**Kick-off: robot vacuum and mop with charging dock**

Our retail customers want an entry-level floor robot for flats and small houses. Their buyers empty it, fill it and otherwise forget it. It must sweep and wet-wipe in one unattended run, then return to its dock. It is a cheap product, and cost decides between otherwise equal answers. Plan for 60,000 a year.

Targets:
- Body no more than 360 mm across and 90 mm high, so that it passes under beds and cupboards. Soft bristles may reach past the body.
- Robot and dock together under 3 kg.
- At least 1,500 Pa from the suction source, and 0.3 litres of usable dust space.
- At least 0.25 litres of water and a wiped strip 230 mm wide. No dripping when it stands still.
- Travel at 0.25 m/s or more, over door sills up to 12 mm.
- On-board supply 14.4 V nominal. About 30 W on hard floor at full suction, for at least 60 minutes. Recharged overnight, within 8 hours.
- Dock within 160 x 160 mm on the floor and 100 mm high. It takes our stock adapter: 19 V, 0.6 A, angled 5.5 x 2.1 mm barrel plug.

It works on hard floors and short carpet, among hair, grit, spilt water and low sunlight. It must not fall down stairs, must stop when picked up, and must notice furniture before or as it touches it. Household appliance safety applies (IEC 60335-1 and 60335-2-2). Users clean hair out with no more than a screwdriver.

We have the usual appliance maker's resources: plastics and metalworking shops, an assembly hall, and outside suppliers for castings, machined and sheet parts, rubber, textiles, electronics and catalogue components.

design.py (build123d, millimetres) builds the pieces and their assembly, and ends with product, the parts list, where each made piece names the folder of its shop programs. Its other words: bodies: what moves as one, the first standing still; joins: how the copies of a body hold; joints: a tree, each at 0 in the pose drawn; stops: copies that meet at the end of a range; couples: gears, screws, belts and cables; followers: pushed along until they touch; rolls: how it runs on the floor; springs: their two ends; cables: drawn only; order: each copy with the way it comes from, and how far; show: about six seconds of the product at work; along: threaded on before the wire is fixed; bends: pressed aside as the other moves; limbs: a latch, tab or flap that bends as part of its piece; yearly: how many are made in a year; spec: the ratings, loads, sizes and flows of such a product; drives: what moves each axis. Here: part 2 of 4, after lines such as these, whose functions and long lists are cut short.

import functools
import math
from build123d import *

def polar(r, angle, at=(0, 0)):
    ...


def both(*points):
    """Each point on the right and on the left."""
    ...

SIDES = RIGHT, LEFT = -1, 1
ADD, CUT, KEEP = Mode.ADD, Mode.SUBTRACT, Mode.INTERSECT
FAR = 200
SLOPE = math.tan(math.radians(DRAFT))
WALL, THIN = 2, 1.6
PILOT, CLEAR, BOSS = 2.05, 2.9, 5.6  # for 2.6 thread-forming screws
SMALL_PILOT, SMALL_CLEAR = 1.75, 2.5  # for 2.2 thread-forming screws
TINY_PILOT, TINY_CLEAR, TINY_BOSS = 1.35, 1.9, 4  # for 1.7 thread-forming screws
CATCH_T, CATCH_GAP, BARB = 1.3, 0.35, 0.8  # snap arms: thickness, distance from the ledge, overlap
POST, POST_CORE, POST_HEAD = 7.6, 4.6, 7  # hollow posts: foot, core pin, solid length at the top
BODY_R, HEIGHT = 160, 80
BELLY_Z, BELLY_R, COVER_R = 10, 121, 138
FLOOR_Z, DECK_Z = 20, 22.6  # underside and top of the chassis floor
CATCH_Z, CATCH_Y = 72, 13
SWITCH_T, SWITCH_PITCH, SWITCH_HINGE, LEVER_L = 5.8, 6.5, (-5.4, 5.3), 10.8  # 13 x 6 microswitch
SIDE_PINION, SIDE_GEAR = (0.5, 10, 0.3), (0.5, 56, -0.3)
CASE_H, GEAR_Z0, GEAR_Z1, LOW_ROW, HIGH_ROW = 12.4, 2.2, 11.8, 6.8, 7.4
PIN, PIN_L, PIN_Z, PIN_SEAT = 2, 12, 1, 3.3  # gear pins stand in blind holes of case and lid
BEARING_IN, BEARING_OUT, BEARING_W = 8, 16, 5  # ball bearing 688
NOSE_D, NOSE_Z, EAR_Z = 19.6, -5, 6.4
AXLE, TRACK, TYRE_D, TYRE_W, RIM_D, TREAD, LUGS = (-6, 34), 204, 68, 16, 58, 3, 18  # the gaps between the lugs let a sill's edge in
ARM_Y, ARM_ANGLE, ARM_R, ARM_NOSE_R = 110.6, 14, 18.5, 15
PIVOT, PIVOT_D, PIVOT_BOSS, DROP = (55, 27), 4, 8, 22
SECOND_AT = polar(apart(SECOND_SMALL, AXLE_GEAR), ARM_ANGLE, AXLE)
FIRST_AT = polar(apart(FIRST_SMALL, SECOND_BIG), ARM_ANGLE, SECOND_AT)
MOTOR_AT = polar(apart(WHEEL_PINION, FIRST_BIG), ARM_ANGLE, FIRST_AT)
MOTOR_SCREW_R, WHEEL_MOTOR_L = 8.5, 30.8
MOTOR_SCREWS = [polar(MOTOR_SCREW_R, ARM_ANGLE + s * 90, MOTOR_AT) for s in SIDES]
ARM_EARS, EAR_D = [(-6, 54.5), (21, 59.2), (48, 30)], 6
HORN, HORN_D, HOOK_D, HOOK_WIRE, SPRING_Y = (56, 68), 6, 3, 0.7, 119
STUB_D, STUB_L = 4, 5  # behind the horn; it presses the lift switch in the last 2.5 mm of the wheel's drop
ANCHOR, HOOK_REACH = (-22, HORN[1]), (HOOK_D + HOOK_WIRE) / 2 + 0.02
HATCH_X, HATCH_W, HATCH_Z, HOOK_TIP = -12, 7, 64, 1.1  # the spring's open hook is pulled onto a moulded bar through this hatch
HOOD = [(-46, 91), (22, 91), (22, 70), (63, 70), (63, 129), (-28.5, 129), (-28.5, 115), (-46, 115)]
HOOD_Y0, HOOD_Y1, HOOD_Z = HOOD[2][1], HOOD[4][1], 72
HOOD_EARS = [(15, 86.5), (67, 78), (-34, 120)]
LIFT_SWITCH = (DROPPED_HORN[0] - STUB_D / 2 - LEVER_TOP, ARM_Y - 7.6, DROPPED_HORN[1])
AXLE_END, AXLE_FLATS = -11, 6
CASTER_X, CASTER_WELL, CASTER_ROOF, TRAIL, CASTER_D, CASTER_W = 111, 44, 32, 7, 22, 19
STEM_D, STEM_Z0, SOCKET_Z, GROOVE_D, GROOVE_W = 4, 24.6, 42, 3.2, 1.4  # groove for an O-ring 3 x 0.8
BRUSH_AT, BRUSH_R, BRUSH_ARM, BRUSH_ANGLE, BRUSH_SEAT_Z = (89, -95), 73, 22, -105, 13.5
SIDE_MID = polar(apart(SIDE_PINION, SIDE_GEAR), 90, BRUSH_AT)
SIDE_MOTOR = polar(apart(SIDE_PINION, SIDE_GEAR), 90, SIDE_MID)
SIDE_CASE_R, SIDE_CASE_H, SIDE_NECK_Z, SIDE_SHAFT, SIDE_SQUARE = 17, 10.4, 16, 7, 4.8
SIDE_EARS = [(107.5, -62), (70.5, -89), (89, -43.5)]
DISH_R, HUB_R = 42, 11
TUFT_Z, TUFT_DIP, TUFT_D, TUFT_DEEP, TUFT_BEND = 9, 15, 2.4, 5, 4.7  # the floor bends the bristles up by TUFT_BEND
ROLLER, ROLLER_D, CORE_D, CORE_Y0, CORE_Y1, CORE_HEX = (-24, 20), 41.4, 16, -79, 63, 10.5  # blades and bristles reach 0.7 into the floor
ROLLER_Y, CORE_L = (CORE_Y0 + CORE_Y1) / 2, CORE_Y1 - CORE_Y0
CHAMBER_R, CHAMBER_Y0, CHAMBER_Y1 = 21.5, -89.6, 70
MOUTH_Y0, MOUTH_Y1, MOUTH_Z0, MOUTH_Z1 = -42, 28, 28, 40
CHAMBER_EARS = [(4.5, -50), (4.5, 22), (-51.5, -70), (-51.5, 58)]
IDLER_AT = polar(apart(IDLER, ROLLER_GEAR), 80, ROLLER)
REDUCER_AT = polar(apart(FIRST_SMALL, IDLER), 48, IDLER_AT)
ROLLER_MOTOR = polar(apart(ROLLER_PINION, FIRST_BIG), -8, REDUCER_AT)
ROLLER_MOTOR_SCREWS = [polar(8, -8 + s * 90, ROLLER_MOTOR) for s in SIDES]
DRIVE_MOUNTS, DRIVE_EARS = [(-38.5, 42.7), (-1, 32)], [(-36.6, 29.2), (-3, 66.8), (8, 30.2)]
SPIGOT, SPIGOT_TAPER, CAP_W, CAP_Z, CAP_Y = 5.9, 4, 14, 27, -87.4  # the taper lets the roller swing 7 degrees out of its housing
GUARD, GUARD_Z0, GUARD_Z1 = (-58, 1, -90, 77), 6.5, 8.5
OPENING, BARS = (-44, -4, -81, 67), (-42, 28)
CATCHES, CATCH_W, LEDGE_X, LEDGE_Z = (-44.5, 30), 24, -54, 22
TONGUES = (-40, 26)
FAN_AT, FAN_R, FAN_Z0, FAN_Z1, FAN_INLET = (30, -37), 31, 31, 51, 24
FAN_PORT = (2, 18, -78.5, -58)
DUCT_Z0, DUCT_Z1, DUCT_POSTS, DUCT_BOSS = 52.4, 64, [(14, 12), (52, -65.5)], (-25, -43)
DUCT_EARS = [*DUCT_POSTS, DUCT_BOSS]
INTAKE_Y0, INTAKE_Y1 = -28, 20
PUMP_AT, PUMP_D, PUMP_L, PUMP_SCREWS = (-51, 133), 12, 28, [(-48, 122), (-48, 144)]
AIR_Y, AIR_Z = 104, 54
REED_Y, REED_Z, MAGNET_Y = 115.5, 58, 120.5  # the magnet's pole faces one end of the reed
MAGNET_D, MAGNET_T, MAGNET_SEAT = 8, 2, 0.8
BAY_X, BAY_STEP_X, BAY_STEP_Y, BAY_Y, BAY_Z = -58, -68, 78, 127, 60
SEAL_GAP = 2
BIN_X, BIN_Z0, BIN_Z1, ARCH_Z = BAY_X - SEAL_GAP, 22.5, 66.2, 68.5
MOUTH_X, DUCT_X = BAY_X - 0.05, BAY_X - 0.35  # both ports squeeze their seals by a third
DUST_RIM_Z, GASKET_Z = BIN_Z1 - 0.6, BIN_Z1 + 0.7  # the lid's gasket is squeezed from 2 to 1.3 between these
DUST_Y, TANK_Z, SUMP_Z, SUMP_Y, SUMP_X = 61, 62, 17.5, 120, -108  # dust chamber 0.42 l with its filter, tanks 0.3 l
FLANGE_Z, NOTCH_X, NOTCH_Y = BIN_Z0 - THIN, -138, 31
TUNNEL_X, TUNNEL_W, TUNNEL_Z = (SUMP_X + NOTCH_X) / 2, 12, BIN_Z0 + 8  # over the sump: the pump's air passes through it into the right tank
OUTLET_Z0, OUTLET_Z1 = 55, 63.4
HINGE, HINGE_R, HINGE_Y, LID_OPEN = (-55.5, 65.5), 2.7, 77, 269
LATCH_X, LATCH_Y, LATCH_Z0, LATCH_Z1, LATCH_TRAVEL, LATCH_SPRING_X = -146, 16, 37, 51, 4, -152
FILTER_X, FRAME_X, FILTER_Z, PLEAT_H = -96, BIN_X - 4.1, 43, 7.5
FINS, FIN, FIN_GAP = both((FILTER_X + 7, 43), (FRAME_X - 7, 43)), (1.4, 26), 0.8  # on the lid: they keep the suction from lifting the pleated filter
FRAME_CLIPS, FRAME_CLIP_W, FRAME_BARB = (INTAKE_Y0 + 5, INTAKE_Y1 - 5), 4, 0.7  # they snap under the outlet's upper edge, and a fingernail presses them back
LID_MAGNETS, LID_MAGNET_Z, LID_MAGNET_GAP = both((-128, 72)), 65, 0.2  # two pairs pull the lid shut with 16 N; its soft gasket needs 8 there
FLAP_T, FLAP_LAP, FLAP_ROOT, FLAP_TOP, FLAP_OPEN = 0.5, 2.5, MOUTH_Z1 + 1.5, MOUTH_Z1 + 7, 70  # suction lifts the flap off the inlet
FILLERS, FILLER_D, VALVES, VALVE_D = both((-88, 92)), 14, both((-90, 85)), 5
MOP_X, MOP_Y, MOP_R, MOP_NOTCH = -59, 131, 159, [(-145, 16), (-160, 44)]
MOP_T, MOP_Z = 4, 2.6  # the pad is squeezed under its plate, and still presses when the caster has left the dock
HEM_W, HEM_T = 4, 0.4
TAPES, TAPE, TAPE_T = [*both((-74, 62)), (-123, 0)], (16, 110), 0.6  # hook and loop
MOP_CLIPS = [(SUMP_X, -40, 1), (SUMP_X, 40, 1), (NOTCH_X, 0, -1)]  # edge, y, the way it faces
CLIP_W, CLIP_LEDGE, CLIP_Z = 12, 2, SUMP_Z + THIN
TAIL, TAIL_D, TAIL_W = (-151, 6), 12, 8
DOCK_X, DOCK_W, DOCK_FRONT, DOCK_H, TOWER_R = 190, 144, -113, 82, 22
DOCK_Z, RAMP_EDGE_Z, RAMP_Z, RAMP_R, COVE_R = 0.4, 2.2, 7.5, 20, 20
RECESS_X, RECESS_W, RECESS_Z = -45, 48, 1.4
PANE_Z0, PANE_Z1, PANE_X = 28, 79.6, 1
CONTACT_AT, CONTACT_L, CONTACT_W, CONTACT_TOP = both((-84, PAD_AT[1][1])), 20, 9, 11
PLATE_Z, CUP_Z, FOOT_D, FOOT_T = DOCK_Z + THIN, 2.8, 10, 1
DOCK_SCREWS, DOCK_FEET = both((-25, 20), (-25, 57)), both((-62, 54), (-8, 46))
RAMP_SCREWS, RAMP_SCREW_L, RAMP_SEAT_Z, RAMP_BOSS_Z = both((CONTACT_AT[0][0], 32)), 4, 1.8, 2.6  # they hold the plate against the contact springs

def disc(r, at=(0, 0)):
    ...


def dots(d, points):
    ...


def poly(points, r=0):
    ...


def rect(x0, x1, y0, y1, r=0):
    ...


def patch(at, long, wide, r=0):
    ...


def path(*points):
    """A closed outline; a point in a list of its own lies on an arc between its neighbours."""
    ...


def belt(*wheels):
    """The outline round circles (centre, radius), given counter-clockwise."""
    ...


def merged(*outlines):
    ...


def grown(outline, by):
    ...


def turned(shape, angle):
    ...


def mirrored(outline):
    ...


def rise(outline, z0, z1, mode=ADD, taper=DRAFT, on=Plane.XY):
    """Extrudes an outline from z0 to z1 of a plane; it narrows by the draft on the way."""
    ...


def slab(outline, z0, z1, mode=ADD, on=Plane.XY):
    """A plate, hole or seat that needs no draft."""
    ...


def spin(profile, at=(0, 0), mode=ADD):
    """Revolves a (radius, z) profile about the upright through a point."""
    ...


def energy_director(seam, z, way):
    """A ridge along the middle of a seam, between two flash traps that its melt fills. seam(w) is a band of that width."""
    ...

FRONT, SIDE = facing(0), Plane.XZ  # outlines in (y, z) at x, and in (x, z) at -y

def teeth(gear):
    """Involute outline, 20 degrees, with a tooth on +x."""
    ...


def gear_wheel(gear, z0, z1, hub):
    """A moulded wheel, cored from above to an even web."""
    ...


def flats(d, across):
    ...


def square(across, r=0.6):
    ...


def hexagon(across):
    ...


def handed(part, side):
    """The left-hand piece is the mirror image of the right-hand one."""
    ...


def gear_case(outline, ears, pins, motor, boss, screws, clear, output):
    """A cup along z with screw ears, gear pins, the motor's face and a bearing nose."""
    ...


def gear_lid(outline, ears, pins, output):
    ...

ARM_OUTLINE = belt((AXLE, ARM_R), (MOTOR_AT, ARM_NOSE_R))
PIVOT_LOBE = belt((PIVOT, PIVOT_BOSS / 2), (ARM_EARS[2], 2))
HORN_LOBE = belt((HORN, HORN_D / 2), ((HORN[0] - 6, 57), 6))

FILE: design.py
TUBE_END = HOOD_Y0 + THIN + 0.3 - ARM_Y


@functools.cache
def make_right_arm():
    with BuildPart() as p:
        rise(HORN_LOBE, 3.6, 0)
        rise(dots(HOOK_D + 0.1, [HORN]), 3.6, CASE_H + THIN)
        rise(dots(STUB_D, [HORN]), 0, -STUB_L)
        rise(PIVOT_LOBE, CASE_H, CASE_H - 3)
        rise(dots(PIVOT_BOSS, [PIVOT]), CASE_H, TUBE_END, taper=0.5)
        rise(poly([(PIVOT[0] - 2, PIVOT[1]), (PIVOT[0] + 1, PIVOT[1] + 1), (PIVOT[0] - 2, 36), (PIVOT[0] - 5, 35)]), CASE_H, 0)
        gear_case(ARM_OUTLINE, ARM_EARS, [FIRST_AT, SECOND_AT], MOTOR_AT, 6.4, MOTOR_SCREWS, 2.2, AXLE)
        rise(dots(PIVOT_D + 1.05, [PIVOT]), CASE_H, TUBE_END + 3, CUT, 0.5)  # it turns on a land at its inner end, and in the cover
        slab(dots(PIVOT_D + 0.15, [PIVOT]), TUBE_END, TUBE_END + 3, CUT)
    return p.part


def make_left_arm():
    return handed(make_right_arm(), LEFT)


@functools.cache
def make_right_arm_cover():
    end = HOOD_Y1 - THIN - 0.3 - ARM_Y
    with BuildPart() as p:
        slab(merged(PIVOT_LOBE, HORN_LOBE), CASE_H, CASE_H + THIN)
        gear_lid(ARM_OUTLINE, ARM_EARS, [FIRST_AT, SECOND_AT], AXLE)
        slab(dots(PIVOT_BOSS - 1, [PIVOT]), CASE_H + THIN, end)
        slab(merged(dots(PIVOT_D + 0.15, [PIVOT]), dots(HOOK_D + 0.05, [HORN])), CASE_H, end, CUT)  # the cover props the spring's peg
    return p.part


def make_left_arm_cover():
    return handed(make_right_arm_cover(), LEFT)


def on_right(points):
    return [(x, -y) for x, y in points]


HOOD_OUTLINE = poly(on_right(HOOD), 3.5)
LIFT_SCREWS, LIFT_SEAT = [(LIFT_SWITCH[0], LIFT_SWITCH[1] + s * SWITCH_PITCH / 2) for s in SIDES], LIFT_SWITCH[2] + SWITCH_T / 2
HOOD_NOTCH = (42, 50)
LEAD_NOTCH = rect(*HOOD_NOTCH, -HOOD_Y0 - 8, -HOOD_Y0 + 1)


def hatch(x):
    """Through the rear wall and the roof, up to x."""
    return rect(HOOD[5][0] - 5, x, -SPRING_Y - HATCH_W / 2, -SPRING_Y + HATCH_W / 2)


@functools.cache
def make_right_wheel_housing():
    with BuildPart() as p:
        rise(HOOD_OUTLINE, DECK_Z, HOOD_Z + THIN)
        for ear in on_right(HOOD_EARS):
            slab(patch(ear, 12, 12, 3) & grown(HOOD_OUTLINE, 8.4), DECK_Z, DECK_Z + 2)
        rise(grown(HOOD_OUTLINE, -THIN), DECK_Z, HOOD_Z, CUT)
        rise(patch((ARM_EARS[0][0], -ARM_Y - 2.6), 10, 2), HOOD_Z, ARM_EARS[0][1] + EAR_D / 2 - 0.08)  # the robot's weight rests on this rib
        rise(patch((ANCHOR[0] - 1.8, -SPRING_Y), 8, HATCH_W + 2 * THIN), HOOD_Z, ANCHOR[1] - HOOK_D / 2 - 0.5)  # cheeks of the spring's bar
        rise(hatch(HATCH_X), HOOD_Z + THIN, HATCH_Z, CUT)
        slab(dots(HOOK_D, [ANCHOR]), SPRING_Y - HATCH_W / 2 - 0.5, SPRING_Y + HATCH_W / 2 + 0.5, on=SIDE)
        rise(dots(TINY_BOSS, on_right(LIFT_SCREWS)), HOOD_Z, LIFT_SEAT)
        slab(dots(TINY_PILOT, on_right(LIFT_SCREWS)), LIFT_SEAT, HOOD_Z + THIN, CUT)
        slab(dots(CLEAR, on_right(HOOD_EARS)), DECK_Z, DECK_Z + 2, CUT)
        slab(dots(PIVOT_D - 0.05, [PIVOT]), HOOD_Y0 - 1, HOOD_Y1 + 1, CUT, SIDE)
        rise(LEAD_NOTCH, HOOD_Z + THIN, HOOD_Z - 8, CUT)  # way out for the leads
    return p.part


def make_left_wheel_housing():
    return handed(make_right_wheel_housing(), LEFT)


WHEEL_Z = TRACK / 2 - ARM_Y
RIM_PROFILE = [(RIM_D / 2 - 0.3, -TYRE_W / 2), (RIM_D / 2, 0), (RIM_D / 2 - 0.3, TYRE_W / 2)]
WEB_Z = AXLE_END - WHEEL_Z - 0.1


def make_wheel_hub():
    with BuildPart() as p:
        spin(poly([(0, -TYRE_W / 2), *RIM_PROFILE, (0, TYRE_W / 2)]))
        rise(disc(RIM_D / 2 - 2), TYRE_W / 2, WEB_Z, CUT)
        rise(disc(RIM_D / 2 - 2), -TYRE_W / 2, WEB_Z - WALL, CUT)
        rise(disc(5.4), WEB_Z, THIN - BEARING_W - WHEEL_Z)
        rise(merged(*[turned(rect(-RIM_D / 2 + 1.5, RIM_D / 2 - 1.5, -0.6, 0.6), 60 * k) for k in range(3)]), WEB_Z, WEB_Z + 5)
        rise(flats(BEARING_IN, AXLE_FLATS + 0.1), THIN - BEARING_W - WHEEL_Z, WEB_Z, CUT)
        slab(disc(CLEAR / 2), WEB_Z, -TYRE_W / 2, CUT)
    return p.part


def make_tyre():
    step, r = 360 / LUGS, TYRE_D / 2
    lugs = path(*[point for k in range(LUGS) for a in [k * step]
                  for point in (polar(r - TREAD, a - 6.5), polar(r, a - 5.5), [polar(r, a)], polar(r, a + 5.5), polar(r - TREAD, a + 6.5), [polar(r - TREAD, a + step / 2)])])
    with BuildPart() as p:
        rise(turned(lugs, 90), 0, TYRE_W / 2)
        rise(turned(lugs, 90), 0, -TYRE_W / 2)
        spin(poly([(0, -TYRE_W / 2), *RIM_PROFILE, (0, TYRE_W / 2)]), mode=CUT)
    return p.part


# ---------------------------------------------------------------- caster, about its swivel
CASTER_AXLE = (-TRAIL, RECESS_Z + CASTER_D / 2)
FORK_Z, FORK_TOP = 6, CASTER_ROOF - 1.1
FORK_ROOM = rect(-TRAIL - CASTER_D / 2 - 1, -TRAIL + CASTER_D / 2 + 1, -CASTER_W / 2 - 0.4, CASTER_W / 2 + 0.4, 5)
FORK_R = CASTER_WELL / 2 - 1.2


def fork_hollow(wall):
    """What is cored from above, round the roller's box."""
    r = FORK_R
    with BuildPart() as p:
        spin(path((0, FORK_Z + wall), (15 - wall / 2, FORK_Z + wall), [(19.3 - 0.9 * wall, 14.5 + 0.4 * wall)], (r - 0.1 - wall, FLOOR_Z), (r + 0.1 - wall, FORK_TOP), (0, FORK_TOP)))
        slab(poly([(4.5, FORK_Z - 1.3 + 1.15 * wall), (r + 1, FORK_Z - 1), (r + 1, 17.5 + 1.15 * wall)]), -r, r, CUT, SIDE)
        rise(grown(FORK_ROOM, wall), FORK_Z, STEM_Z0 + wall, CUT)
    return p.part


def make_caster_fork():
    r = FORK_R
    with BuildPart() as p:
        spin(path((0, FORK_Z), (15, FORK_Z), [(19.3, 14.5)], (r - 0.1, FLOOR_Z), (r, STEM_Z0 + WALL), (0, STEM_Z0 + WALL)))
        slab(poly([(5, FORK_Z - 1), (r + 1, FORK_Z - 1), (r + 1, 17.5)]), -r, r, CUT, SIDE)  # the nose is raked to ride over a sill
        for s in SIDES:  # two grooves down the nose
            slab(poly([(4.2, FORK_Z - 1), (r + 1, FORK_Z - 1), (r + 1, 17.95)]), s * 4.5, s * 5.7, CUT, SIDE)
        add(fork_hollow(WALL), mode=CUT)
        rise(FORK_ROOM, FORK_Z - 1, STEM_Z0, CUT)
        rise(disc(4), STEM_Z0 + 1, FORK_TOP)
        slab(disc(STEM_D / 2 - 0.04), STEM_Z0, FORK_TOP, CUT)
        slab(dots(2.95, [CASTER_AXLE]), -r, r, CUT, SIDE)
    return p.part


def barrel(d, wide, bore, crown):
    """A crowned roller along z, cored from both ends if it is thick."""
    r, h = d / 2, wide / 2
    with BuildPart() as p:
        mouth_r = bore / 2 + SLOPE * h
        spin(path((mouth_r, -h), (r - crown, -h), [(r, 0)], (r - crown, h), (mouth_r, h), (bore / 2, 0)))
        if r - crown - bore / 2 > 5:
            for s in SIDES:
                spin(poly([(bore / 2 + 1.5, s * h), (r - crown - 1.2, s * h), (r - crown - 1.4, s), (bore / 2 + 1.7, s)]), mode=CUT)
    return p.part


def make_caster_roller():
    return barrel(CASTER_D, CASTER_W, 3.15, 2.4)


STEM_L, GROOVE_Z = SOCKET_Z + 3.4 - STEM_Z0, SOCKET_Z - STEM_Z0


def make_caster_stem():
    """Knurled where it is pressed into the fork. Its O-ring snaps through the socket, so the caster pulls out for cleaning."""
    r, root, top = STEM_D / 2, GROOVE_D / 2, GROOVE_Z + GROOVE_W
    with BuildPart() as p:
        spin(poly([(0, 0), (r - 0.3, 0), (r, 0.3), (r, GROOVE_Z), (root, GROOVE_Z), (root, top), (r, top), (r, STEM_L - 0.3), (r - 0.3, STEM_L), (0, STEM_L)]))
    return p.part


# ---------------------------------------------------------------- side brush
SIDE_OUTLINE = belt((BRUSH_AT, SIDE_CASE_R), (SIDE_MOTOR, SIDE_CASE_R))
SIDE_TOP, SIDE_GEAR_Z = DECK_Z + SIDE_CASE_H, DECK_Z + GEAR_Z0
SIDE_MOTOR_SCREWS = [polar(MOTOR_SCREW_R, a, SIDE_MOTOR) for a in (0, 180)]
HUB_Z0, HUB_Z1, SHAFT_Z, FELT_T = 7.6, SIDE_NECK_Z - 1.2, 11.2, 1.5
HUB_WAIST = HUB_Z0 + 3


def make_side_gear_case():
    with BuildPart() as p:
        rise(SIDE_OUTLINE, SIDE_TOP, DECK_Z)
        rise(dots(EAR_D + 0.6, SIDE_EARS), SIDE_TOP, DECK_Z)
        rise(grown(SIDE_OUTLINE, -THIN), SIDE_TOP, DECK_Z + THIN, CUT)
        rise(dots(10.6, [BRUSH_AT]), SIDE_GEAR_Z - 0.1, SIDE_NECK_Z)
        slab(dots(5, [SIDE_MID]), DECK_Z + THIN, SIDE_GEAR_Z - 0.1)
        rise(dots(SIDE_SHAFT + 0.3, [BRUSH_AT]), SIDE_GEAR_Z, SIDE_NECK_Z, CUT)
        rise(dots(CLEAR + 0.2, SIDE_EARS), SIDE_TOP, DECK_Z, CUT)
        slab(dots(PIN - 0.05, [SIDE_MID]), DECK_Z, SIDE_TOP, CUT)
    return p.part


def make_side_gear_lid():
    with BuildPart() as p:
        slab(merged(SIDE_OUTLINE, dots(EAR_D + 0.6, SIDE_EARS)), SIDE_TOP, SIDE_TOP + THIN)
        slab(dots(5, [SIDE_MID]), SIDE_TOP, SIDE_GEAR_Z + 6.8)
        slab(dots(5, [SIDE_MID]), SIDE_TOP + THIN, DECK_Z + PIN_L + 1.2)
        slab(dots(PIN + 0.05, [SIDE_MID]), SIDE_GEAR_Z, DECK_Z + PIN_L + 0.1, CUT)
        rise(dots(3.1, [BRUSH_AT]), SIDE_TOP, SIDE_GEAR_Z + 1)  # journal in the output gear; the middle gear's teeth pass it by 0.6
        slab(merged(dots(CLEAR, SIDE_EARS), dots(6.1, [SIDE_MOTOR]), dots(2.2, SIDE_MOTOR_SCREWS)), SIDE_GEAR_Z, SIDE_TOP + THIN, CUT)
    return p.part


def make_side_middle_gear():
    with BuildPart() as p:
        gear_wheel(SIDE_GEAR, 3.6, 6.6, 5)
        slab(teeth(SIDE_PINION), 0, 3.6)
        slab(disc(PIN / 2 + 0.05), 0, 6.6, CUT)
    return p.part


def make_side_output_gear():
    neck, end = HUB_Z1 - SIDE_GEAR_Z, SHAFT_Z - SIDE_GEAR_Z
    with BuildPart() as p:
        gear_wheel(SIDE_GEAR, 0, 3, 6)
        rise(disc(SIDE_SHAFT / 2 + 0.05), 0, neck)
        rise(square(SIDE_SQUARE), neck, end)
        rise(disc(1.6), 3, end + 7, CUT, 1)
        slab(disc(SMALL_PILOT / 2), end, end + 7, CUT)
    return p.part


def tuft_plane(angle):
    """At the end of a brush arm, looking out along its bristles."""
    return Plane((*polar(BRUSH_ARM, angle), TUFT_Z), x_dir=(*polar(1, angle + 90), 0), z_dir=(*polar(1, angle), -math.tan(math.radians(TUFT_DIP))))


def make_brush_hub(drilled=True):
    """Its arms slope down along their bristles."""
    arm = poly([(7, -5), (13, -2.8), (BRUSH_ARM, -2.3), (BRUSH_ARM, 2.3), (13, 2.8), (7, 5)])
    arms, top = merged(*[turned(arm, 120 * k) for k in range(3)]), BRUSH_SEAT_Z - 0.8
    with BuildPart() as p:
        for z in (top, TUFT_Z - 3):
            rise(arms, HUB_WAIST, z)
        spin(poly([(0, TUFT_Z), (13, TUFT_Z), (BRUSH_ARM + 1, TUFT_Z - 2.4), (BRUSH_ARM + 1, TUFT_Z + 1.9), (BRUSH_ARM - 6, top), (0, top)]), mode=KEEP)
        spin(path((0, HUB_Z0), (6, HUB_Z0), [(9.2, HUB_Z0 + 0.8)], (HUB_R, HUB_WAIST), (HUB_R - 0.1, HUB_Z1), (0, HUB_Z1)))
        for k in range(3 * drilled):
            slab(disc(TUFT_D / 2), 1, -TUFT_DEEP, CUT, tuft_plane(120 * k))
        spin(poly([(5.2, HUB_Z1), (9.2, HUB_Z1), (8.6, HUB_Z0 + 3.4), (5.3, HUB_Z0 + 2.4)]), mode=CUT)
        slab(square(SIDE_SQUARE + 0.1), SHAFT_Z, HUB_Z1, CUT)
        slab(disc(2.4), HUB_Z0, SHAFT_Z - THIN, CUT)
        slab(disc(SMALL_CLEAR / 2), HUB_Z0, SHAFT_Z, CUT)
    return p.part


def make_tuft():
    long = (BRUSH_R - BRUSH_ARM - polar(TUFT_BEND, TUFT_DIP)[1]) / polar(1, TUFT_DIP)[0]
    with BuildPart() as p:
        slab(disc(TUFT_D / 2 - 0.03), 0.2 - TUFT_DEEP, 2.5)
        for k in range(-4, 5):
            root = Plane((k * 0.21, (k % 2 - 0.5) * 0.8, 1.5), z_dir=(0, 0, 1))
            with BuildLine() as bristle:
                TangentArc(root.origin, (k * 1.15, TUFT_BEND + k % 2 * 0.4, long), tangent=(0, 0, 1))
            sweep(root.location * disc(0.17), bristle.line)
    return p.part


def make_felt_washer():
    with BuildPart() as p:
        slab(disc(7) - disc(SIDE_SHAFT / 2 + 0.1), 0, FELT_T)
    return p.part


# ---------------------------------------------------------------- roller
def chamber(r, y0, y1, mode):
    """A round hood along y on walls that reach down to the guard."""
    x = ROLLER[0]
    lean = SLOPE * (DECK_Z - GUARD_Z1) * (1 if mode == CUT else -1)
    with BuildPart(mode=Mode.PRIVATE) as hood:
        slab(path((x + r + lean, GUARD_Z1), (x + r, DECK_Z), [(x, DECK_Z + r)], (x - r, DECK_Z), (x - r - lean, GUARD_Z1)), -y1 - 1, -y0 + 1, on=SIDE)
        top = DECK_Z + r + 1
        ends = [(0, DECK_Z), (SLOPE * (top - DECK_Z), top)]
        slab(poly([(y0 - lean, GUARD_Z1), *[(y0 + d, z) for d, z in ends], *[(y1 - d, z) for d, z in ends[::-1]], (y1 + lean, GUARD_Z1)]), -FAR, FAR, KEEP, FRONT)
    add(hood.part, mode=mode)


def mouth(grow=0.0):
    return rect(MOUTH_Y0 - grow, MOUTH_Y1 + grow, MOUTH_Z0 - grow, MOUTH_Z1 + grow, 2 + grow)


def make_roller_housing():
    x, outer = ROLLER[0], CHAMBER_R + WALL
    with BuildPart() as p:
        chamber(outer, CHAMBER_Y0, CHAMBER_Y1, ADD)
        rise(mouth(WALL + 0.3), x - 8, MOUTH_X, on=FRONT)
        for at in CHAMBER_EARS:
            slab(merged(dots(7, [at]), rect(min(at[0], x), max(at[0], x), at[1] - 3.5, at[1] + 3.5)), DECK_Z, DECK_Z + 2)
        for u, z in DRIVE_MOUNTS:
            rise(rect(u - 2.6, u + 2.6, CHAMBER_Y1 - 9, CHAMBER_Y1), DECK_Z, z + 2.6)
        for y in CATCHES:
            rise(rect(y - CATCH_W / 2, y + CATCH_W / 2, LEDGE_Z - WALL, LEDGE_Z + 0.1), x - CHAMBER_R + 1, LEDGE_X, on=FRONT)
        rise(dots(BOSS, [DUCT_BOSS]), DECK_Z + CHAMBER_R, DUCT_Z0)
        chamber(CHAMBER_R, CHAMBER_Y0 + WALL, CHAMBER_Y1 - WALL, CUT)
        rise(mouth(), MOUTH_X, x - 6, CUT, on=FRONT)
        with BuildPart():  # slot for the bearing cap
            rise(merged(*[patch((x + s * (CAP_W / 2 + 1.1), CHAMBER_Y0 + 4.4), 2.2, 6.6) for s in SIDES]), DECK_Z + outer, GUARD_Z1)
            rise(patch((x, CHAMBER_Y0 + 4.4), 2, 6.6), DECK_Z + outer, CAP_Z)
            slab(merged(disc(outer - 0.9, (x, DECK_Z)), rect(x - 12, x + 12, 0, DECK_Z)), -FAR, FAR, KEEP, SIDE)
        slab(dots(CLEAR, CHAMBER_EARS), DECK_Z, DECK_Z + 2, CUT)
        slab(dots(PILOT, [DUCT_BOSS]), DUCT_Z0 - POST_HEAD, DUCT_Z0, CUT)
        slab(dots(NOSE_D + 0.4, [ROLLER]), -CHAMBER_Y1 - 1, -CHAMBER_Y1 + 3, CUT, SIDE)
        slab(dots(SMALL_PILOT, DRIVE_MOUNTS), -CHAMBER_Y1 - 1, -CHAMBER_Y1 + 7, CUT, SIDE)
    return p.part


def flipped(points):
    """Side-view points for a piece whose z points to the robot's left."""
    return [(x, -z) for x, z in points]


DRIVE_OUTLINE = belt(*zip(flipped([ROLLER, IDLER_AT, REDUCER_AT, ROLLER_MOTOR]), (11.3, 14.2, 14.6, 15)))
SPOT_FACE = 0.2  # the motor's screws enter 2.6 of the 3 that it allows
MOUNT_TAB = belt((flipped(DRIVE_MOUNTS)[0], 3.4), (flipped([IDLER_AT])[0], 8))


def make_roller_gear_case():
    output, motor = flipped([ROLLER, ROLLER_MOTOR])
    with BuildPart() as p:
        slab(MOUNT_TAB, 0, THIN)
        gear_case(DRIVE_OUTLINE, flipped(DRIVE_EARS), flipped([IDLER_AT, REDUCER_AT]), motor, 10, flipped(ROLLER_MOTOR_SCREWS), 2.8, output)
        slab(dots(SMALL_CLEAR, flipped(DRIVE_MOUNTS)), 0, THIN, CUT)
        slab(dots(5.6, flipped(ROLLER_MOTOR_SCREWS)), THIN - SPOT_FACE, THIN, CUT)
    return p.part


def make_roller_gear_lid():
    with BuildPart() as p:
        gear_lid(DRIVE_OUTLINE, flipped(DRIVE_EARS), flipped([IDLER_AT, REDUCER_AT]), flipped([ROLLER])[0])
    return p.part


BLADE_T, BLADE_ROOT, PLUG_L, PLUG_FLANGE = 1.5, CORE_D / 2, 13.2, 1.5
BAR_GAPS = [y - ROLLER_Y for y in BARS]


def make_roller_core():
    """Along y, with a groove for a blade above and below."""
    with BuildPart() as p:
        slab(disc(CORE_D / 2), -CORE_L / 2, CORE_L / 2, on=SIDE)
        for s in SIDES:
            rise(patch((0, 0), BLADE_T + 2.8, CORE_L), s * (CORE_D / 2 - 1), s * (CORE_D / 2 + 2.8))
            slab(patch((0, 0), BLADE_T - 0.1, CORE_L), s * BLADE_ROOT, s * CORE_D, CUT)
            rise(hexagon(CORE_HEX), s * CORE_L / 2, s, CUT, on=SIDE)
    return p.part


def make_roller_plug():
    with BuildPart() as p:
        slab(disc(12), -PLUG_FLANGE, 0)
        rise(hexagon(CORE_HEX + 0.08), 0, PLUG_L)
        rise(square(SPIGOT), -PLUG_FLANGE, 5, CUT)
        slab(disc(1.47), 5, PLUG_L - 1.2, CUT)  # blind: the pin is trapped between plug and cap
    return p.part


BLADE_H, BLADE_NOTCH, BAR_W = ROLLER_D / 2 - BLADE_ROOT, 8.2, 5
BLADE_OUTLINE = [(0, -CORE_L / 2), (BLADE_H, -CORE_L / 2),
                 *[point for y in BAR_GAPS for point in ((BLADE_H, y - BAR_W / 2), (BLADE_H - BLADE_NOTCH, y - BAR_W / 2), (BLADE_H - BLADE_NOTCH, y + BAR_W / 2), (BLADE_H, y + BAR_W / 2))],
                 (BLADE_H, CORE_L / 2), (0, CORE_L / 2)]


def make_roller_blade():
    with BuildPart() as p:
        slab(poly(BLADE_OUTLINE), 0, BLADE_T)
    return p.part

def make_bristle_strip():
    """Tufts in a chevron and a straight row, on a backing that lies on the core's +x side."""
    r = CORE_D / 2
    rows = [k * 3.4 for k in range(-20, 21) if all(abs(k * 3.4 - y) > 3 for y in BAR_GAPS)]
    tufts = [(y, 55 - 85 * abs(y) / 68) for y in rows] + [(y, -55) for y in rows]
    with BuildPart() as p:
        slab((disc(r + 0.6) - disc(r)) & poly([(0, 0), polar(30, -68), (30, 0), polar(30, 68)]), -CORE_L / 2, CORE_L / 2, on=SIDE)
        with Locations(*[Plane((x := polar(r + 0.3, a))[:1] + (y, x[1]), z_dir=(x[0], 0, x[1])).location for y, a in tufts]):
            Box(1.4, 2, ROLLER_D / 2 - r - 0.4, align=(Align.CENTER, Align.CENTER, Align.MIN))
    return p.part


def make_bearing_cap():
    outline = rect(-CAP_W / 2, CAP_W / 2, ROLLER[1] - CAP_Z, ROLLER[1] - GUARD_Z1, 1.5)
    with BuildPart() as p:
        slab(outline, 0, 3)
        rise(disc(5.6), 3, 6)
        slab(disc(3.48), 3, 6, CUT)  # ball bearing 683
        slab(disc(2.7), 1.5, 3, CUT)
    return p.part


def catch(x, y, wide, way, z0, ledge_z):
    """A snap arm that stands at x, with a window under its barb. The barb faces way, and holds by a 45 degree ramp that lets go at a firm pull."""
    tip, z1 = CATCH_GAP + BARB, ledge_z + 2.6
    lean = SLOPE * (z1 - z0)
    profile = [(0, z0), (lean, ledge_z + lean - CATCH_GAP + 0.05), (tip, ledge_z + BARB + 0.05), (tip, ledge_z + BARB + 0.35), (0, z1), (lean - CATCH_T, z1), (-CATCH_T, z0)]
    with BuildPart(mode=Mode.PRIVATE) as arm:
        slab(poly([(x + way * u, z) for u, z in profile]), -FAR, FAR, on=SIDE)
        rise(patch((x, y), 10, wide), z0, z1, KEEP)
    add(arm.part)
    slab(catch_window(x, y, wide, way), z0 - 2, z0 + 0.5, CUT)


def catch_window(x, y, wide, way):
    return rect(min(x, x + way * 3), max(x, x + way * 3), y - wide / 2 - 0.5, y + wide / 2 + 0.5)


TONGUE_Z = BELLY_Z + WALL + 0.1


def make_roller_guard():
    x0, x1, y0, y1 = OPENING
    with BuildPart() as p:
        slab(rect(*GUARD, 4), GUARD_Z1 - 1, GUARD_Z1)
        rise(rect(*GUARD, 4), GUARD_Z1 - 1, GUARD_Z0, taper=50)
        slab(poly([(x0 - 2, GUARD_Z1), (x0, GUARD_Z0), (x1, GUARD_Z0), (x1, GUARD_Z1)]), -y1, -y0, CUT, SIDE)
        for y in BARS:
            slab(rect(x0 + 5, x1 + 1, y - 1, y + 1), GUARD_Z0 - 2, GUARD_Z0 + 0.4)
            slab(poly([(x0 - 4, GUARD_Z0 + 1), (x0 + 5, GUARD_Z0 - 2), (x0 + 5, GUARD_Z0 + 0.4), (x0 - 1, GUARD_Z1)]), -y - 1, -y + 1, on=SIDE)
        for y in CATCHES:
            catch(LEDGE_X - CATCH_GAP, y, CATCH_W, 1, GUARD_Z1 - 0.5, LEDGE_Z)
        for y in TONGUES:  # they hook over the bottom cover
            slab(poly([(GUARD[1] - 1.4, GUARD_Z1 - 0.5), (GUARD[1], GUARD_Z1), (GUARD[1] + 0.1, TONGUE_Z),
                       (GUARD[1] + 2.5, TONGUE_Z), (GUARD[1] + 2.5, TONGUE_Z + 1.2), (GUARD[1] - 1.3, TONGUE_Z + 1.4)]), -y - 6, -y + 6, on=SIDE)
    return p.part


LIP_W, LIP_T = 11.5, 1
LIP_SPANS = [(OPENING[2] + 0.3, BARS[0] - 1.5), (BARS[0] + 1.5, BARS[1] - 1.5), (BARS[1] + 1.5, OPENING[3] - 0.3)]
LIP_L = LIP_SPANS[0][1] - LIP_SPANS[0][0]


def make_short_lip():
    with BuildPart() as p:
        slab(rect(0, LIP_W, 0, LIP_L, 0.5), 0, LIP_T)
    return p.part


def make_long_lip():
    with BuildPart() as p:
        slab(rect(0, LIP_W, 0, LIP_SPANS[1][1] - LIP_SPANS[1][0], 0.5), 0, LIP_T)
    return p.part


# ---------------------------------------------------------------- air
def channels():
    """Intake from the cassette to the blower's eye, and exhaust from its port toward the grille."""
    x, y = FAN_AT
    intake = merged(disc(FAN_INLET / 2 + 3, FAN_AT), poly([(BAY_X - 5, INTAKE_Y0), (-30, INTAKE_Y0), (x - 3, y - 14), (x + 7, y + 12), (-30, INTAKE_Y1), (BAY_X - 5, INTAKE_Y1)]))
    exhaust = rect(BAY_X - 5, FAN_PORT[1], FAN_PORT[2] - 8, FAN_PORT[3] + 1)
    return intake, exhaust


def duct_outline():
    intake, exhaust = channels()
    return grown(intake, THIN) & rect(DUCT_X, FAR, -FAR, FAR), grown(exhaust, THIN) & rect(HOOD[0][0], FAR, -FAR, FAR)


def duct_floor():
    arms = [belt((at, 3.8), (FAN_AT, 9)) for at in DUCT_EARS]
    return merged(*duct_outline(), *arms, poly([(-20, FAN_PORT[3]), (FAN_PORT[1], FAN_PORT[3]), (FAN_AT[0], FAN_AT[1] - 10), (-20, INTAKE_Y0)]))


def make_air_duct():
    with BuildPart() as p:
        slab(duct_floor(), DUCT_Z0, DUCT_Z0 + THIN)
        for at in DUCT_EARS:  # a rib on each arm
            bearing = math.degrees(math.atan2(at[1] - FAN_AT[1], at[0] - FAN_AT[0]))
            rise(turned(rect(0, math.dist(at, FAN_AT) - 4, -0.65, 0.65), bearing).moved(Location(FAN_AT)), DUCT_Z0 + THIN, DUCT_Z1 - 4)
        for outline, channel in zip(duct_outline(), channels()):
            rise(outline, DUCT_Z0 + THIN, DUCT_Z1)
            rise(channel, DUCT_Z1, DUCT_Z0 + THIN, CUT)
        slab(merged(dots(FAN_INLET, [FAN_AT]), grown(rect(*FAN_PORT, 2), -0.5), dots(CLEAR, DUCT_EARS)), DUCT_Z0, DUCT_Z0 + THIN, CUT)
    return p.part


def make_duct_lid(welded=True):
    with BuildPart() as p:
        slab(merged(*duct_outline(), poly([(-20, FAN_PORT[3]), (FAN_PORT[1], FAN_PORT[3]), (FAN_AT[0], FAN_AT[1] - 10), (-20, INTAKE_Y0)])), DUCT_Z1, DUCT_Z1 + THIN)
        for channel in channels():  # tongues that locate it for welding
            slab((grown(channel, -0.1) - grown(channel, -1.3)) & rect(HOOD[0][0] + 2, FAR, -FAR, FAR), DUCT_Z1, DUCT_Z1 - 1.2)
        if not welded:
            for channel, start in zip(channels(), (DUCT_X, HOOD[0][0])):
                energy_director(lambda w: (grown(channel, (THIN + w) / 2) - grown(channel, (THIN - w) / 2)) & rect(start, FAR, -FAR, FAR), DUCT_Z1, -1)
    return p.part


FOAM_T, SEAL_T, SEAL_W = 2, 3, 3
SEALS = {"inlet": (MOUTH_Y1 - MOUTH_Y0, MOUTH_Z1 - MOUTH_Z0), "outlet": (INTAKE_Y1 - INTAKE_Y0, OUTLET_Z1 - OUTLET_Z0)}
GASKET = [(FAN_PORT[0] - 3, FAN_PORT[2] - 3), (FAN_PORT[1] + 3, FAN_PORT[2] - 3), (FAN_PORT[1] + 3, FAN_PORT[3]),
          (FAN_AT[0] + 16, FAN_AT[1] - 16), (FAN_AT[0] + 16, FAN_AT[1] + 16), (FAN_AT[0] - 16, FAN_AT[1] + 16), (FAN_PORT[0] - 3, FAN_PORT[3] + 3)]


def make_fan_gasket():
    with BuildPart() as p:
        slab(poly(GASKET, 2) - merged(dots(FAN_INLET, [FAN_AT]), rect(*FAN_PORT, 2)), 0, FOAM_T)
    return p.part


def make_seal(name):
    wide, high = SEALS[name]
    with BuildPart() as p:
        slab(patch((0, 0), wide + 2 * SEAL_W, high + 2 * SEAL_W, 2 + SEAL_W) - patch((0, 0), wide, high, 2), 0, SEAL_T)
    return p.part


def make_inlet_seal():
    return make_seal("inlet")


def make_outlet_seal():
    return make_seal("outlet")


def make_pump_clamp():
    """A saddle across the pump, along y."""
    r, reach = PUMP_D / 2, PUMP_SCREWS[1][1] - PUMP_AT[1]
    with BuildPart() as p:
        slab(patch((0, 0), 8, 2 * reach + 7, 2), 0, WALL)
        rise(disc(r + THIN) & rect(-FAR, FAR, 0, FAR), -4, 4, taper=0, on=FRONT)
        slab(disc(r), -5, 5, CUT, FRONT)
        slab(dots(CLEAR, both((0, reach))), 0, WALL, CUT)
    return p.part


# ---------------------------------------------------------------- cassette
def bin_outline(inset=0.0):
    half = [(BIN_X - inset, HINGE_Y - inset), (BAY_STEP_X - SEAL_GAP - inset, HINGE_Y - inset), (BAY_STEP_X - SEAL_GAP - inset, BAY_Y - 0.4 - inset), (-FAR, BAY_Y - 0.4 - inset)]
    return poly([*half, *[(x, -y) for x, y in half[::-1]]]) & disc(BODY_R - inset)


def latch_shaft(grow=0.0):
    return merged(rect(-FAR, LATCH_X + 0.3 + grow, -LATCH_Y - 0.6 - grow, LATCH_Y + 0.6 + grow), rect(LATCH_X - THIN - 0.7 - grow, LATCH_X + 0.6 + grow, -LATCH_Y - 3.7 - grow, LATCH_Y + 3.7 + grow))


def tank_zone(inset):
    return bin_outline(inset) & mirrored(rect(-FAR, 0, DUST_Y + inset, FAR))


def tunnel(skin=0.0):
    return patch((TUNNEL_X, 0), TUNNEL_W + 2 * skin, 2 * (DUST_Y + WALL + 1))


BIN_LEAN = SLOPE * (BIN_Z1 - BIN_Z0)
MAGNET_X = BAY_STEP_X - SEAL_GAP - SLOPE * (REED_Z - BIN_Z0) - MAGNET_SEAT
BIN_MAGNET_Z = LID_MAGNET_Z - LID_MAGNET_GAP - MAGNET_T
HOOK_Y, HOOK_X, HOOK_RAMP = 10, -157.25, 8.5  # the ramp rises at 27 degrees
HOOK_SLOT = rect(-FAR, HOOK_X + HOOK_RAMP + 1, -HOOK_Y - 0.4, HOOK_Y + 0.4)


def bin_outlet():
    return rect(INTAKE_Y0, INTAKE_Y1, OUTLET_Z0, OUTLET_Z1, 2)


def make_bin():
    hx, hz = HINGE
    with BuildPart() as p:
        rise(bin_outline(), BIN_Z0, BIN_Z1)
        rise((bin_outline(2.1) & rect(-FAR, 0, -DUST_Y - 0.3, DUST_Y + 0.3)) - latch_shaft(1.3), BIN_Z1, BIN_Z0 + WALL, CUT)
        rise(tunnel(WALL), BIN_Z0, TUNNEL_Z + WALL)
        rise(tank_zone(WALL), BIN_Z0, TANK_Z, CUT)
        rise(tunnel(), BIN_Z0, TUNNEL_Z, CUT)
        rise(tank_zone(2.1), BIN_Z1, TANK_Z + WALL, CUT)
        rise(latch_shaft(), BIN_Z0, BIN_Z1 - WALL, CUT)
        slab(HOOK_SLOT & disc(BODY_R - 2), BIN_Z1 - WALL, BIN_Z1, CUT)
        slab(rect(-FAR, 0, -DUST_Y - 2.5, DUST_Y + 2.5), DUST_RIM_Z, BIN_Z1, CUT)
        ledges = merged(*[mirrored(rect(x - 0.8, x + 0.8, DUST_Y - 4, DUST_Y + 0.5)) for x in (BIN_X - 7, FILTER_X + 5)])
        rise(ledges, BIN_Z0 + 1, FILTER_Z)
        rise(mirrored(rect(FILTER_X - 1.6, FILTER_X + 0.3, DUST_Y - 3, DUST_Y + 0.8)), BIN_Z0 + 1, DUST_RIM_Z - 1)  # they back the filter frame
        for s in SIDES:  # hinge lugs; the lid swings right round them and hangs before the bin
            slab(merged(disc(HINGE_R, HINGE), poly([(BIN_X - 1.5, hz - 3), (hx, hz - 2.5), (hx, BIN_Z1), (BIN_X - 1.5, BIN_Z1)])), s * (HINGE_Y - 4.5), s * (HINGE_Y - 0.5), on=SIDE)
        slab(dots(PIN - 0.03, [HINGE]), -FAR, FAR, CUT, SIDE)
        slab(merged(mouth(), bin_outlet()), BIN_X + 1, BIN_X - 3, CUT, FRONT)
        slab(dots(VALVE_D, [(AIR_Y, AIR_Z)]), BAY_STEP_X, BAY_STEP_X - 6, CUT, FRONT)
        slab(dots(MAGNET_D + 0.1, [(MAGNET_Y, REED_Z)]), MAGNET_X, BAY_STEP_X, CUT, FRONT)
        rise(dots(MAGNET_D + 3, LID_MAGNETS), TANK_Z, BIN_MAGNET_Z - 1.4)
        slab(dots(MAGNET_D + 0.1, LID_MAGNETS), BIN_MAGNET_Z, TANK_Z + WALL, CUT)
        slab(dots(FILLER_D, FILLERS), TANK_Z, TANK_Z + WALL, CUT)
        for s in SIDES:  # finger nicks under the lid
            rise(turned(rect(BODY_R - 4, FAR, -9, 9), s * 143.5), BIN_Z1, BIN_Z1 - 2, CUT, 45)
    return p.part


def front_wall(z):
    """The x of the dust chamber's front face at that height."""
    return BIN_X - 2.1 - SLOPE * (BIN_Z1 - z)


FLAP_W, FLAP_H = MOUTH_Y1 - MOUTH_Y0 + 2 * FLAP_LAP, FLAP_ROOT - MOUTH_Z0 + FLAP_LAP


def make_inlet_flap():
    """It hangs inside the inlet from the strip beyond y = 0, and keeps the dirt in when the blower stands."""
    with BuildPart() as p:
        slab(rect(-FLAP_W / 2, FLAP_W / 2, -FLAP_H, FLAP_TOP - FLAP_ROOT, 2), 0, FLAP_T)
    return p.part


def sump(inset=0.0):
    """The channel that joins the two tanks under the dust chamber."""
    gaps = merged(rect(SUMP_X - inset, 0, -DUST_Y - inset, DUST_Y + inset), rect(-FAR, NOTCH_X + inset, -NOTCH_Y - inset, NOTCH_Y + inset))
    return (bin_outline(inset) & rect(-FAR, 0, -SUMP_Y + inset, SUMP_Y - inset)) - gaps


def water_zone(inset):
    return merged(tank_zone(inset), sump(inset))


def clip_ledges(grow=0.0):
    return merged(*[rect(min(x, x + way * (CLIP_LEDGE + grow)), max(x, x + way * (CLIP_LEDGE + grow)), y - CLIP_W / 2 - 1 - grow, y + CLIP_W / 2 + 1 + grow) for x, y, way in MOP_CLIPS])


def make_tank_base(welded=True):
    with BuildPart() as p:
        slab(bin_outline() - merged(rect(SUMP_X, 0, -DUST_Y, DUST_Y), clip_ledges(3)), FLANGE_Z, BIN_Z0)
        rise(sump(), FLANGE_Z, SUMP_Z)
        rise((bin_outline() - disc(BODY_R - WALL)) & mirrored(rect(-FAR, -90, SUMP_Y - 1, FAR)), FLANGE_Z, SUMP_Z)
        slab(grown(clip_ledges(), 0.1), SUMP_Z, CLIP_Z)
        slab(tank_zone(WALL + 0.1) & mirrored(rect(-FAR, 0, SUMP_Y - 1, FAR)), BIN_Z0, BIN_Z0 + 1.2)  # tongues that locate it for welding
        rise(sump(WALL), BIN_Z0, SUMP_Z + WALL, CUT)
        rise((disc(BODY_R) - disc(BODY_R - WALL)) & rect(-FAR, 0, -LATCH_Y - 0.4, LATCH_Y + 0.4), BIN_Z0, LATCH_Z0 - LATCH_TRAVEL)  # closes the latch's shaft and stops the latch
        rise(dots(3.8, [(LATCH_SPRING_X, 0)]), BIN_Z0, LATCH_Z0 - LATCH_TRAVEL - 1)
        slab(dots(VALVE_D, VALVES), SUMP_Z, BIN_Z0, CUT)
        if not welded:  # one closed ridge round both tanks and the sump
            energy_director(lambda w: water_zone((WALL - w) / 2) - water_zone((WALL + w) / 2), BIN_Z0, 1)
    return p.part


def lid_gasket_outline(grow=0.0):
    """A band on the rims of the dust chamber and the filter frame."""
    outer = (bin_outline(0.7 - grow) & rect(-FAR, 0, -DUST_Y - 2 - grow, DUST_Y + 2 + grow)) - rect(-FAR, LATCH_X - grow, -LATCH_Y + grow, LATCH_Y - grow)
    dirty = disc(BODY_R - 4.7 - grow) & rect(-FAR, FILTER_X - 1.3 - grow, -DUST_Y + 2 + grow, DUST_Y - 2 - grow)
    return outer - (dirty - rect(-FAR, LATCH_X + 4.4 + grow, -LATCH_Y - 7 - grow, LATCH_Y + 7 + grow)) - filter_outline(2.7 + grow)


def make_lid_gasket():
    with BuildPart() as p:
        slab(lid_gasket_outline(), 0, FOAM_T)
    return p.part


LID_RIBS = (LATCH_X + 8, FILTER_X - 4)
PLEAT_Z = FILTER_Z + 1.4 + SEAL_T


def make_bin_lid():
    arm = poly([(HINGE[0], HINGE_Y), (HINGE[0], HINGE_Y + 4), (BAY_STEP_X - 4, HINGE_Y + 20), (BAY_STEP_X - 4, HINGE_Y - 1), (BIN_X - 2, HINGE_Y - 1), (BIN_X - 2, HINGE_Y)])
    with BuildPart() as p:
        slab(merged(bin_outline(BIN_LEAN) - HOOK_SLOT, mirrored(arm)), BIN_Z1, BIN_Z1 + WALL)
        for s in SIDES:
            slab(merged(disc(HINGE_R, HINGE), poly([(BAY_STEP_X - 1.6, BIN_Z1 + 1), (BAY_STEP_X - 1.5, BIN_Z1 - 2.6), (HINGE[0], HINGE[1] - 2), (HINGE[0], BIN_Z1 + 1)])),
                 s * HINGE_Y, s * (HINGE_Y + 4), on=SIDE)
        slab(dots(PIN + 0.2, [HINGE]), -FAR, FAR, CUT, SIDE)
        slab(lid_gasket_outline(0.4), BIN_Z1, GASKET_Z, CUT)
        rise(merged(*[patch((x, 0), 1.2, 2 * DUST_Y - 8) for x in LID_RIBS], mirrored(rect(*LID_RIBS, 39.4, 40.6))), BIN_Z1, BIN_Z1 - 7)  # they keep it flat on its gasket
        rise(merged(*[patch(at, *FIN) for at in FINS]), BIN_Z1, PLEAT_Z + PLEAT_H + FIN_GAP)
        slab(dots(MAGNET_D + 3, LID_MAGNETS), BIN_Z1, LID_MAGNET_Z)
        slab(dots(MAGNET_D + 0.1, LID_MAGNETS), LID_MAGNET_Z, LID_MAGNET_Z + MAGNET_T, CUT)
    return p.part


LATCH_TOP, LATCH_DEEP = BIN_Z1 - WALL, BODY_R + LATCH_X


def latch_core(skin=0.0):
    return rect(-LATCH_Y + THIN - skin, LATCH_Y - THIN + skin, LATCH_Z0 + THIN - skin, LATCH_Z1 - THIN + skin, 1 + skin)


def make_latch():
    """Outlines are (y, z); the piece's z points to the rear."""
    hook = LATCH_X - HOOK_X
    with BuildPart() as p:
        slab(rect(-LATCH_Y - 3, LATCH_Y + 3, LATCH_Z0, LATCH_TOP), 0, THIN)
        rise(rect(-LATCH_Y, LATCH_Y, LATCH_Z0, LATCH_TOP, 1), THIN, hook)
        rise(rect(-LATCH_Y, LATCH_Y, LATCH_Z0, LATCH_Z1, 2), THIN, LATCH_DEEP + 0.4)
        rise(rect(-LATCH_Y + THIN, LATCH_Y - THIN, LATCH_Z1, LATCH_TOP - THIN, 1), hook, THIN, CUT)
        fillet(p.edges(Select.LAST).group_by(Axis.Z)[0], THIN / 2)
        rise(latch_core(), 0, LATCH_DEEP - 1.4, CUT)
        fillet(p.edges(Select.LAST).group_by(Axis.Z)[-1], THIN / 2)
        slab(poly([(LATCH_TOP - 1, hook), (CATCH_Z - 0.2, hook - 0.1), (CATCH_Z - 0.2, hook - 0.8), (ARCH_Z - 0.6, hook - HOOK_RAMP), (LATCH_TOP - 1, hook - HOOK_RAMP - 0.1)]),
             -HOOK_Y, HOOK_Y, on=Plane.YZ)
        rise(merged(*[rect(y - 2.1, y + 2.1, LATCH_TOP, HEIGHT) for y in (-6, 0, 6)]), THIN, hook - WALL, CUT)  # the ramp is four ribs
        slab(merged(*[patch((0, LATCH_Z0 + 9.5 - 2.2 * k), 9 - 3 * k, 1.1, 0.5) for k in range(3)]), LATCH_DEEP + 0.4, LATCH_DEEP + 0.1, CUT)  # thumb grip
    return p.part


def filter_outline(inset=0.0):
    return rect(FILTER_X + inset, FRAME_X - inset, -DUST_Y + 0.3 + inset, DUST_Y - 0.3 - inset, 2)


FRAME_NOTCH = rect(FRAME_X - 3, BIN_X, INTAKE_Y0 - 1, INTAKE_Y1 + 1)
FRAME_BARB_Z = OUTLET_Z1 - 0.05


def make_filter_frame():
    top = DUST_RIM_Z
    with BuildPart() as p:
        rise(filter_outline(), top, FILTER_Z)
        rise(filter_outline(1.4), top, FILTER_Z + 1.4, CUT)
        rise(FRAME_NOTCH, top, OUTLET_Z0, CUT)
        root, tip = FRAME_X - SLOPE * (top - OUTLET_Z0), front_wall(OUTLET_Z1) + FRAME_BARB
        clip = poly([(root, OUTLET_Z0), (root + 0.05, FRAME_BARB_Z - 4.5), (tip, FRAME_BARB_Z - 0.5), (tip, FRAME_BARB_Z), (root, FRAME_BARB_Z),
                     (root, FRAME_BARB_Z + 1.2), (root - 1, FRAME_BARB_Z + 1.2), (root - 1.1, OUTLET_Z0)])
        for y in FRAME_CLIPS:
            slab(clip, -y - FRAME_CLIP_W / 2, -y + FRAME_CLIP_W / 2, on=SIDE)
        slab(merged(*[rect(FILTER_X + 4, FRAME_X - 4, y - 10, y + 10, 2) for y in range(-44, 45, 22)]), FILTER_Z, FILTER_Z + 1.4, CUT)
    return p.part


def make_frame_seal():
    """A U round the frame's notch, in (y, z): no air reaches the outlet but through the filter."""
    y0, y1 = INTAKE_Y0 - 1, INTAKE_Y1 + 1
    with BuildPart() as p:
        slab(rect(y0 - 4, y1 + 4, OUTLET_Z0 - 4, DUST_RIM_Z, 0.5) - rect(y0, y1, OUTLET_Z0, HEIGHT, 1), 0, SEAL_T)
    return p.part


def make_foam_filter():
    with BuildPart() as p:
        slab(filter_outline(1.7), 0, SEAL_T)
    return p.part


def make_pleated_filter():
    x0, x1 = FILTER_X + 3, FRAME_X - 3
    with BuildPart() as p:
        slab(filter_outline(2.4), 0, PLEAT_H)
        for z, way in ((PLEAT_H, -1), (0, 1)):
            slab(merged(*[poly([(y - 1.6, z), (y + 1.6, z), (y, z + way * (PLEAT_H - 1))]) for y in range(-55 + way, 56, 4)]), x0, x1, CUT, FRONT)
    return p.part


def make_filter_edge():
    """The foam band round the pleats; the frame squeezes it."""
    with BuildPart() as p:
        slab(filter_outline(1.2) - filter_outline(2.4), 0, PLEAT_H)
    return p.part


def make_fill_plug():
    r = FILLER_D / 2
    with BuildPart() as p:
        spin(poly([(0, 1.6), (r + 2.5, 1.6), (r + 2.5, 0), (r + 0.3, 0), (r + 0.3, -WALL), (r + 0.6, -WALL - 0.4), (r - 0.5, -4), (r - 1.8, -4), (r - 1.9, 0), (0, 0)]))
        slab(rect(-r - 10, -r, -3.5, 3.5, 2), 0.5, 1.6)  # pull tab
    return p.part


# ---------------------------------------------------------------- mop
def mop_outline(inset=0.0):
    notch = poly([*[(x + inset, y + inset) for x, y in MOP_NOTCH], (-FAR, 0), *[(x + inset, -y - inset) for x, y in MOP_NOTCH[::-1]]])
    return (disc(MOP_R - inset) & rect(-FAR, MOP_X - inset, -MOP_Y + inset, MOP_Y - inset, 5 - inset)) - notch


def make_mop_pad():
    with BuildPart() as p:
        slab(mop_outline(HEM_T), 0, MOP_T)
    return p.part


def make_mop_hem():
    """Binding tape, folded round the pad's edge and sewn through."""
    with BuildPart() as p:
        slab(mop_outline() - mop_outline(HEM_W), 0, MOP_Z)
        slab(mop_outline(HEM_T), HEM_T, MOP_Z - HEM_T, CUT)
    return p.part


def make_tape():
    with BuildPart() as p:
        slab(patch((0, 0), *TAPE, 1), 0, TAPE_T)
    return p.part


def mop_catches():
    return [(x + way * (CLIP_LEDGE + 0.1 + CATCH_GAP), y, CLIP_W, -way) for x, y, way in MOP_CLIPS]


def make_mop_plate():
    deck, r = MOP_Z + WALL, MOP_R - 1
    outline = disc(r) & rect(-FAR, MOP_X - 1, -MOP_Y + 1, MOP_Y - 1, 4)
    with BuildPart() as p:
        rise(outline, MOP_Z, BELLY_Z - 1)
        rise(grown(outline, -WALL), BELLY_Z - 1, deck, CUT)
        with BuildPart():  # the rear rim reaches up to the cassette
            spin(poly([(r - 1.9, deck), (r - 0.1, deck), (r - 0.25, SUMP_Z), (r - 1.75, SUMP_Z)]))
            rise(rect(-FAR, -90, -SUMP_Y, SUMP_Y), deck, SUMP_Z, KEEP)
        rise(rect(-FAR, TAIL[0] + 6, -54, 54), SUMP_Z, deck, CUT)
        rise(mirrored(merged(*[rect(-140, MOP_X - 2, y - 0.6, y + 0.6) for y in (20, DUST_Y - 1.2)])), deck, BELLY_Z - 1)
        rise(mirrored(patch((SUMP_X + 12, DUST_Y - 1.2), 12, 1.8)), deck, FLANGE_Z - 0.6)  # they take the pad's drag in a turn
        rise(dots(VALVE_D + 5, VALVES), deck, SUMP_Z)
        rise(dots(VALVE_D + 2, VALVES), MOP_Z, SUMP_Z, CUT)  # the water drips down these
        rise(mirrored(patch((TAIL[0], TAIL_W / 2 + 1.8), 8, 3)), deck, TAIL[1] + 3)
        slab(patch((TAIL[0], 0), TAIL_D + 0.6, TAIL_W + 0.6, 0.5), MOP_Z, deck, CUT)
        slab(rect(-FAR, TAIL[0], -TAIL_W / 2 - 0.3, TAIL_W / 2 + 0.3), MOP_Z, deck, CUT)
        slab(dots(PIN - 0.03, [TAIL]), -10, 10, CUT, SIDE)
        slab(merged(*[patch(at, TAPE[0] + 0.6, TAPE[1] + 0.6, 1) for at in TAPES]), MOP_Z, MOP_Z + TAPE_T, CUT)  # seats of the hook tape
        for x, y, wide, way in mop_catches():
            catch(x, y, wide, way, deck - 0.5, CLIP_Z)
    return p.part


def make_rear_roller():
    return barrel(TAIL_D, TAIL_W, PIN + 0.2, 1.4)


# ---------------------------------------------------------------- dock
TOWER_Y = DOCK_W / 2 - TOWER_R


def tower(inset=0.0):
    return belt(((0, -TOWER_Y), TOWER_R - inset), ((0, TOWER_Y), TOWER_R - inset))


def footprint(inset=0.0):
    return merged(rect(DOCK_FRONT + inset, FAR, -DOCK_W / 2 + inset, DOCK_W / 2 - inset, RAMP_R - inset) & rect(-FAR, 0, -FAR, FAR), tower(inset))


def recess(grow=0.0):
    r = RECESS_W / 2
    return belt(((-FAR, 0), r + grow), ((RECESS_X - r, 0), r + grow))


def plate_outline(gap=0.0):
    return (footprint(WALL + gap + 0.4) & rect(DOCK_FRONT + 5 + gap, FAR, -DOCK_W / 2 + 4.5 + gap, DOCK_W / 2 - 4.5 - gap, 12)) - recess(1 + gap)


def dock_form(skin=0.0):
    """Ramp, cove and tower as one solid, less a skin."""
    with BuildPart() as p:
        levels = [(0, RAMP_EDGE_Z), (6, 5.6), (RAMP_R - 2, RAMP_Z)]
        loft([rect(DOCK_FRONT + d, 60, -DOCK_W / 2 + d, DOCK_W / 2 - d, RAMP_R - d).moved(Location((0, 0, z - skin))) for d, z in levels])
        slab(rect(DOCK_FRONT, 60, -DOCK_W / 2, DOCK_W / 2, RAMP_R), -2, RAMP_EDGE_Z - skin)
        centre, r = (TOWER_R + COVE_R - 0.4, RAMP_Z + COVE_R - 0.1), COVE_R + skin
        cove = path((0, -2), (centre[0] + 14, -2), (centre[0] + 14, RAMP_EDGE_Z - skin), polar(r, -90, centre), [polar(r, -135, centre)], polar(r, -178, centre), (0, polar(r, -178, centre)[1]))
        for s in SIDES:
            spin(cove, (0, s * TOWER_Y))
        slab(merged(cove, cove.mirror(Plane.YZ)), -TOWER_Y, TOWER_Y, on=SIDE)
        rise(footprint(0.02), -2, DOCK_H, KEEP)
        rise(tower(skin - 0.02), -2, PANE_Z1 + bool(skin))
        rise(recess(skin + 4), RAMP_Z + 4 - skin, RECESS_Z - skin, CUT, 42)
    return p.part


def dock_room(skin):
    with BuildPart() as p:
        add(dock_form(skin))
        rise(merged(plate_outline(skin - WALL - 0.2), tower(skin)), -2, DOCK_H + 5, KEEP)
    return p.part


PANE_ZONE = rect(-FAR, PANE_X, -FAR, FAR)
CORD_NOTCH = path((-3, 0), (3, 0), (2.9, 4.5), [(0, 7.4)], (-2.9, 4.5))


def make_dock_body():
    with BuildPart() as p:
        add(dock_form())
        slab(rect(-FAR, FAR, -FAR, FAR), DOCK_Z, -3, CUT)
        add(dock_room(WALL), mode=CUT)
        rise(PANE_ZONE, PANE_Z1, PANE_Z0, CUT)
        with BuildPart():  # screw bosses
            rise(dots(BOSS, DOCK_SCREWS), PANE_Z0, CUP_Z + 1.4)
            add(dock_form(WALL / 2), mode=KEEP)
        slab(dots(PILOT, DOCK_SCREWS), CUP_Z, CUP_Z + 8.7, CUT)
        rise(dots(TINY_BOSS, RAMP_SCREWS), RAMP_Z - WALL / 2, RAMP_BOSS_Z)
        slab(dots(TINY_PILOT, RAMP_SCREWS), RAMP_BOSS_Z, RAMP_SEAT_Z + RAMP_SCREW_L + 0.5, CUT)
        slab(merged(*[patch(at, CONTACT_L + 0.6, CONTACT_W + 0.6, 0.8) for at in CONTACT_AT]), PLATE_Z, RAMP_Z + 1, CUT)
        slab(merged(*[patch(at, CONTACT_L + 4, CONTACT_W + 4, 1) for at in CONTACT_AT]), RAMP_Z - 0.4, RAMP_Z + 1, CUT)  # sunk frames
        slab(CORD_NOTCH, -FAR, FAR, CUT, SIDE)  # notches for the adapter's cord
    return p.part
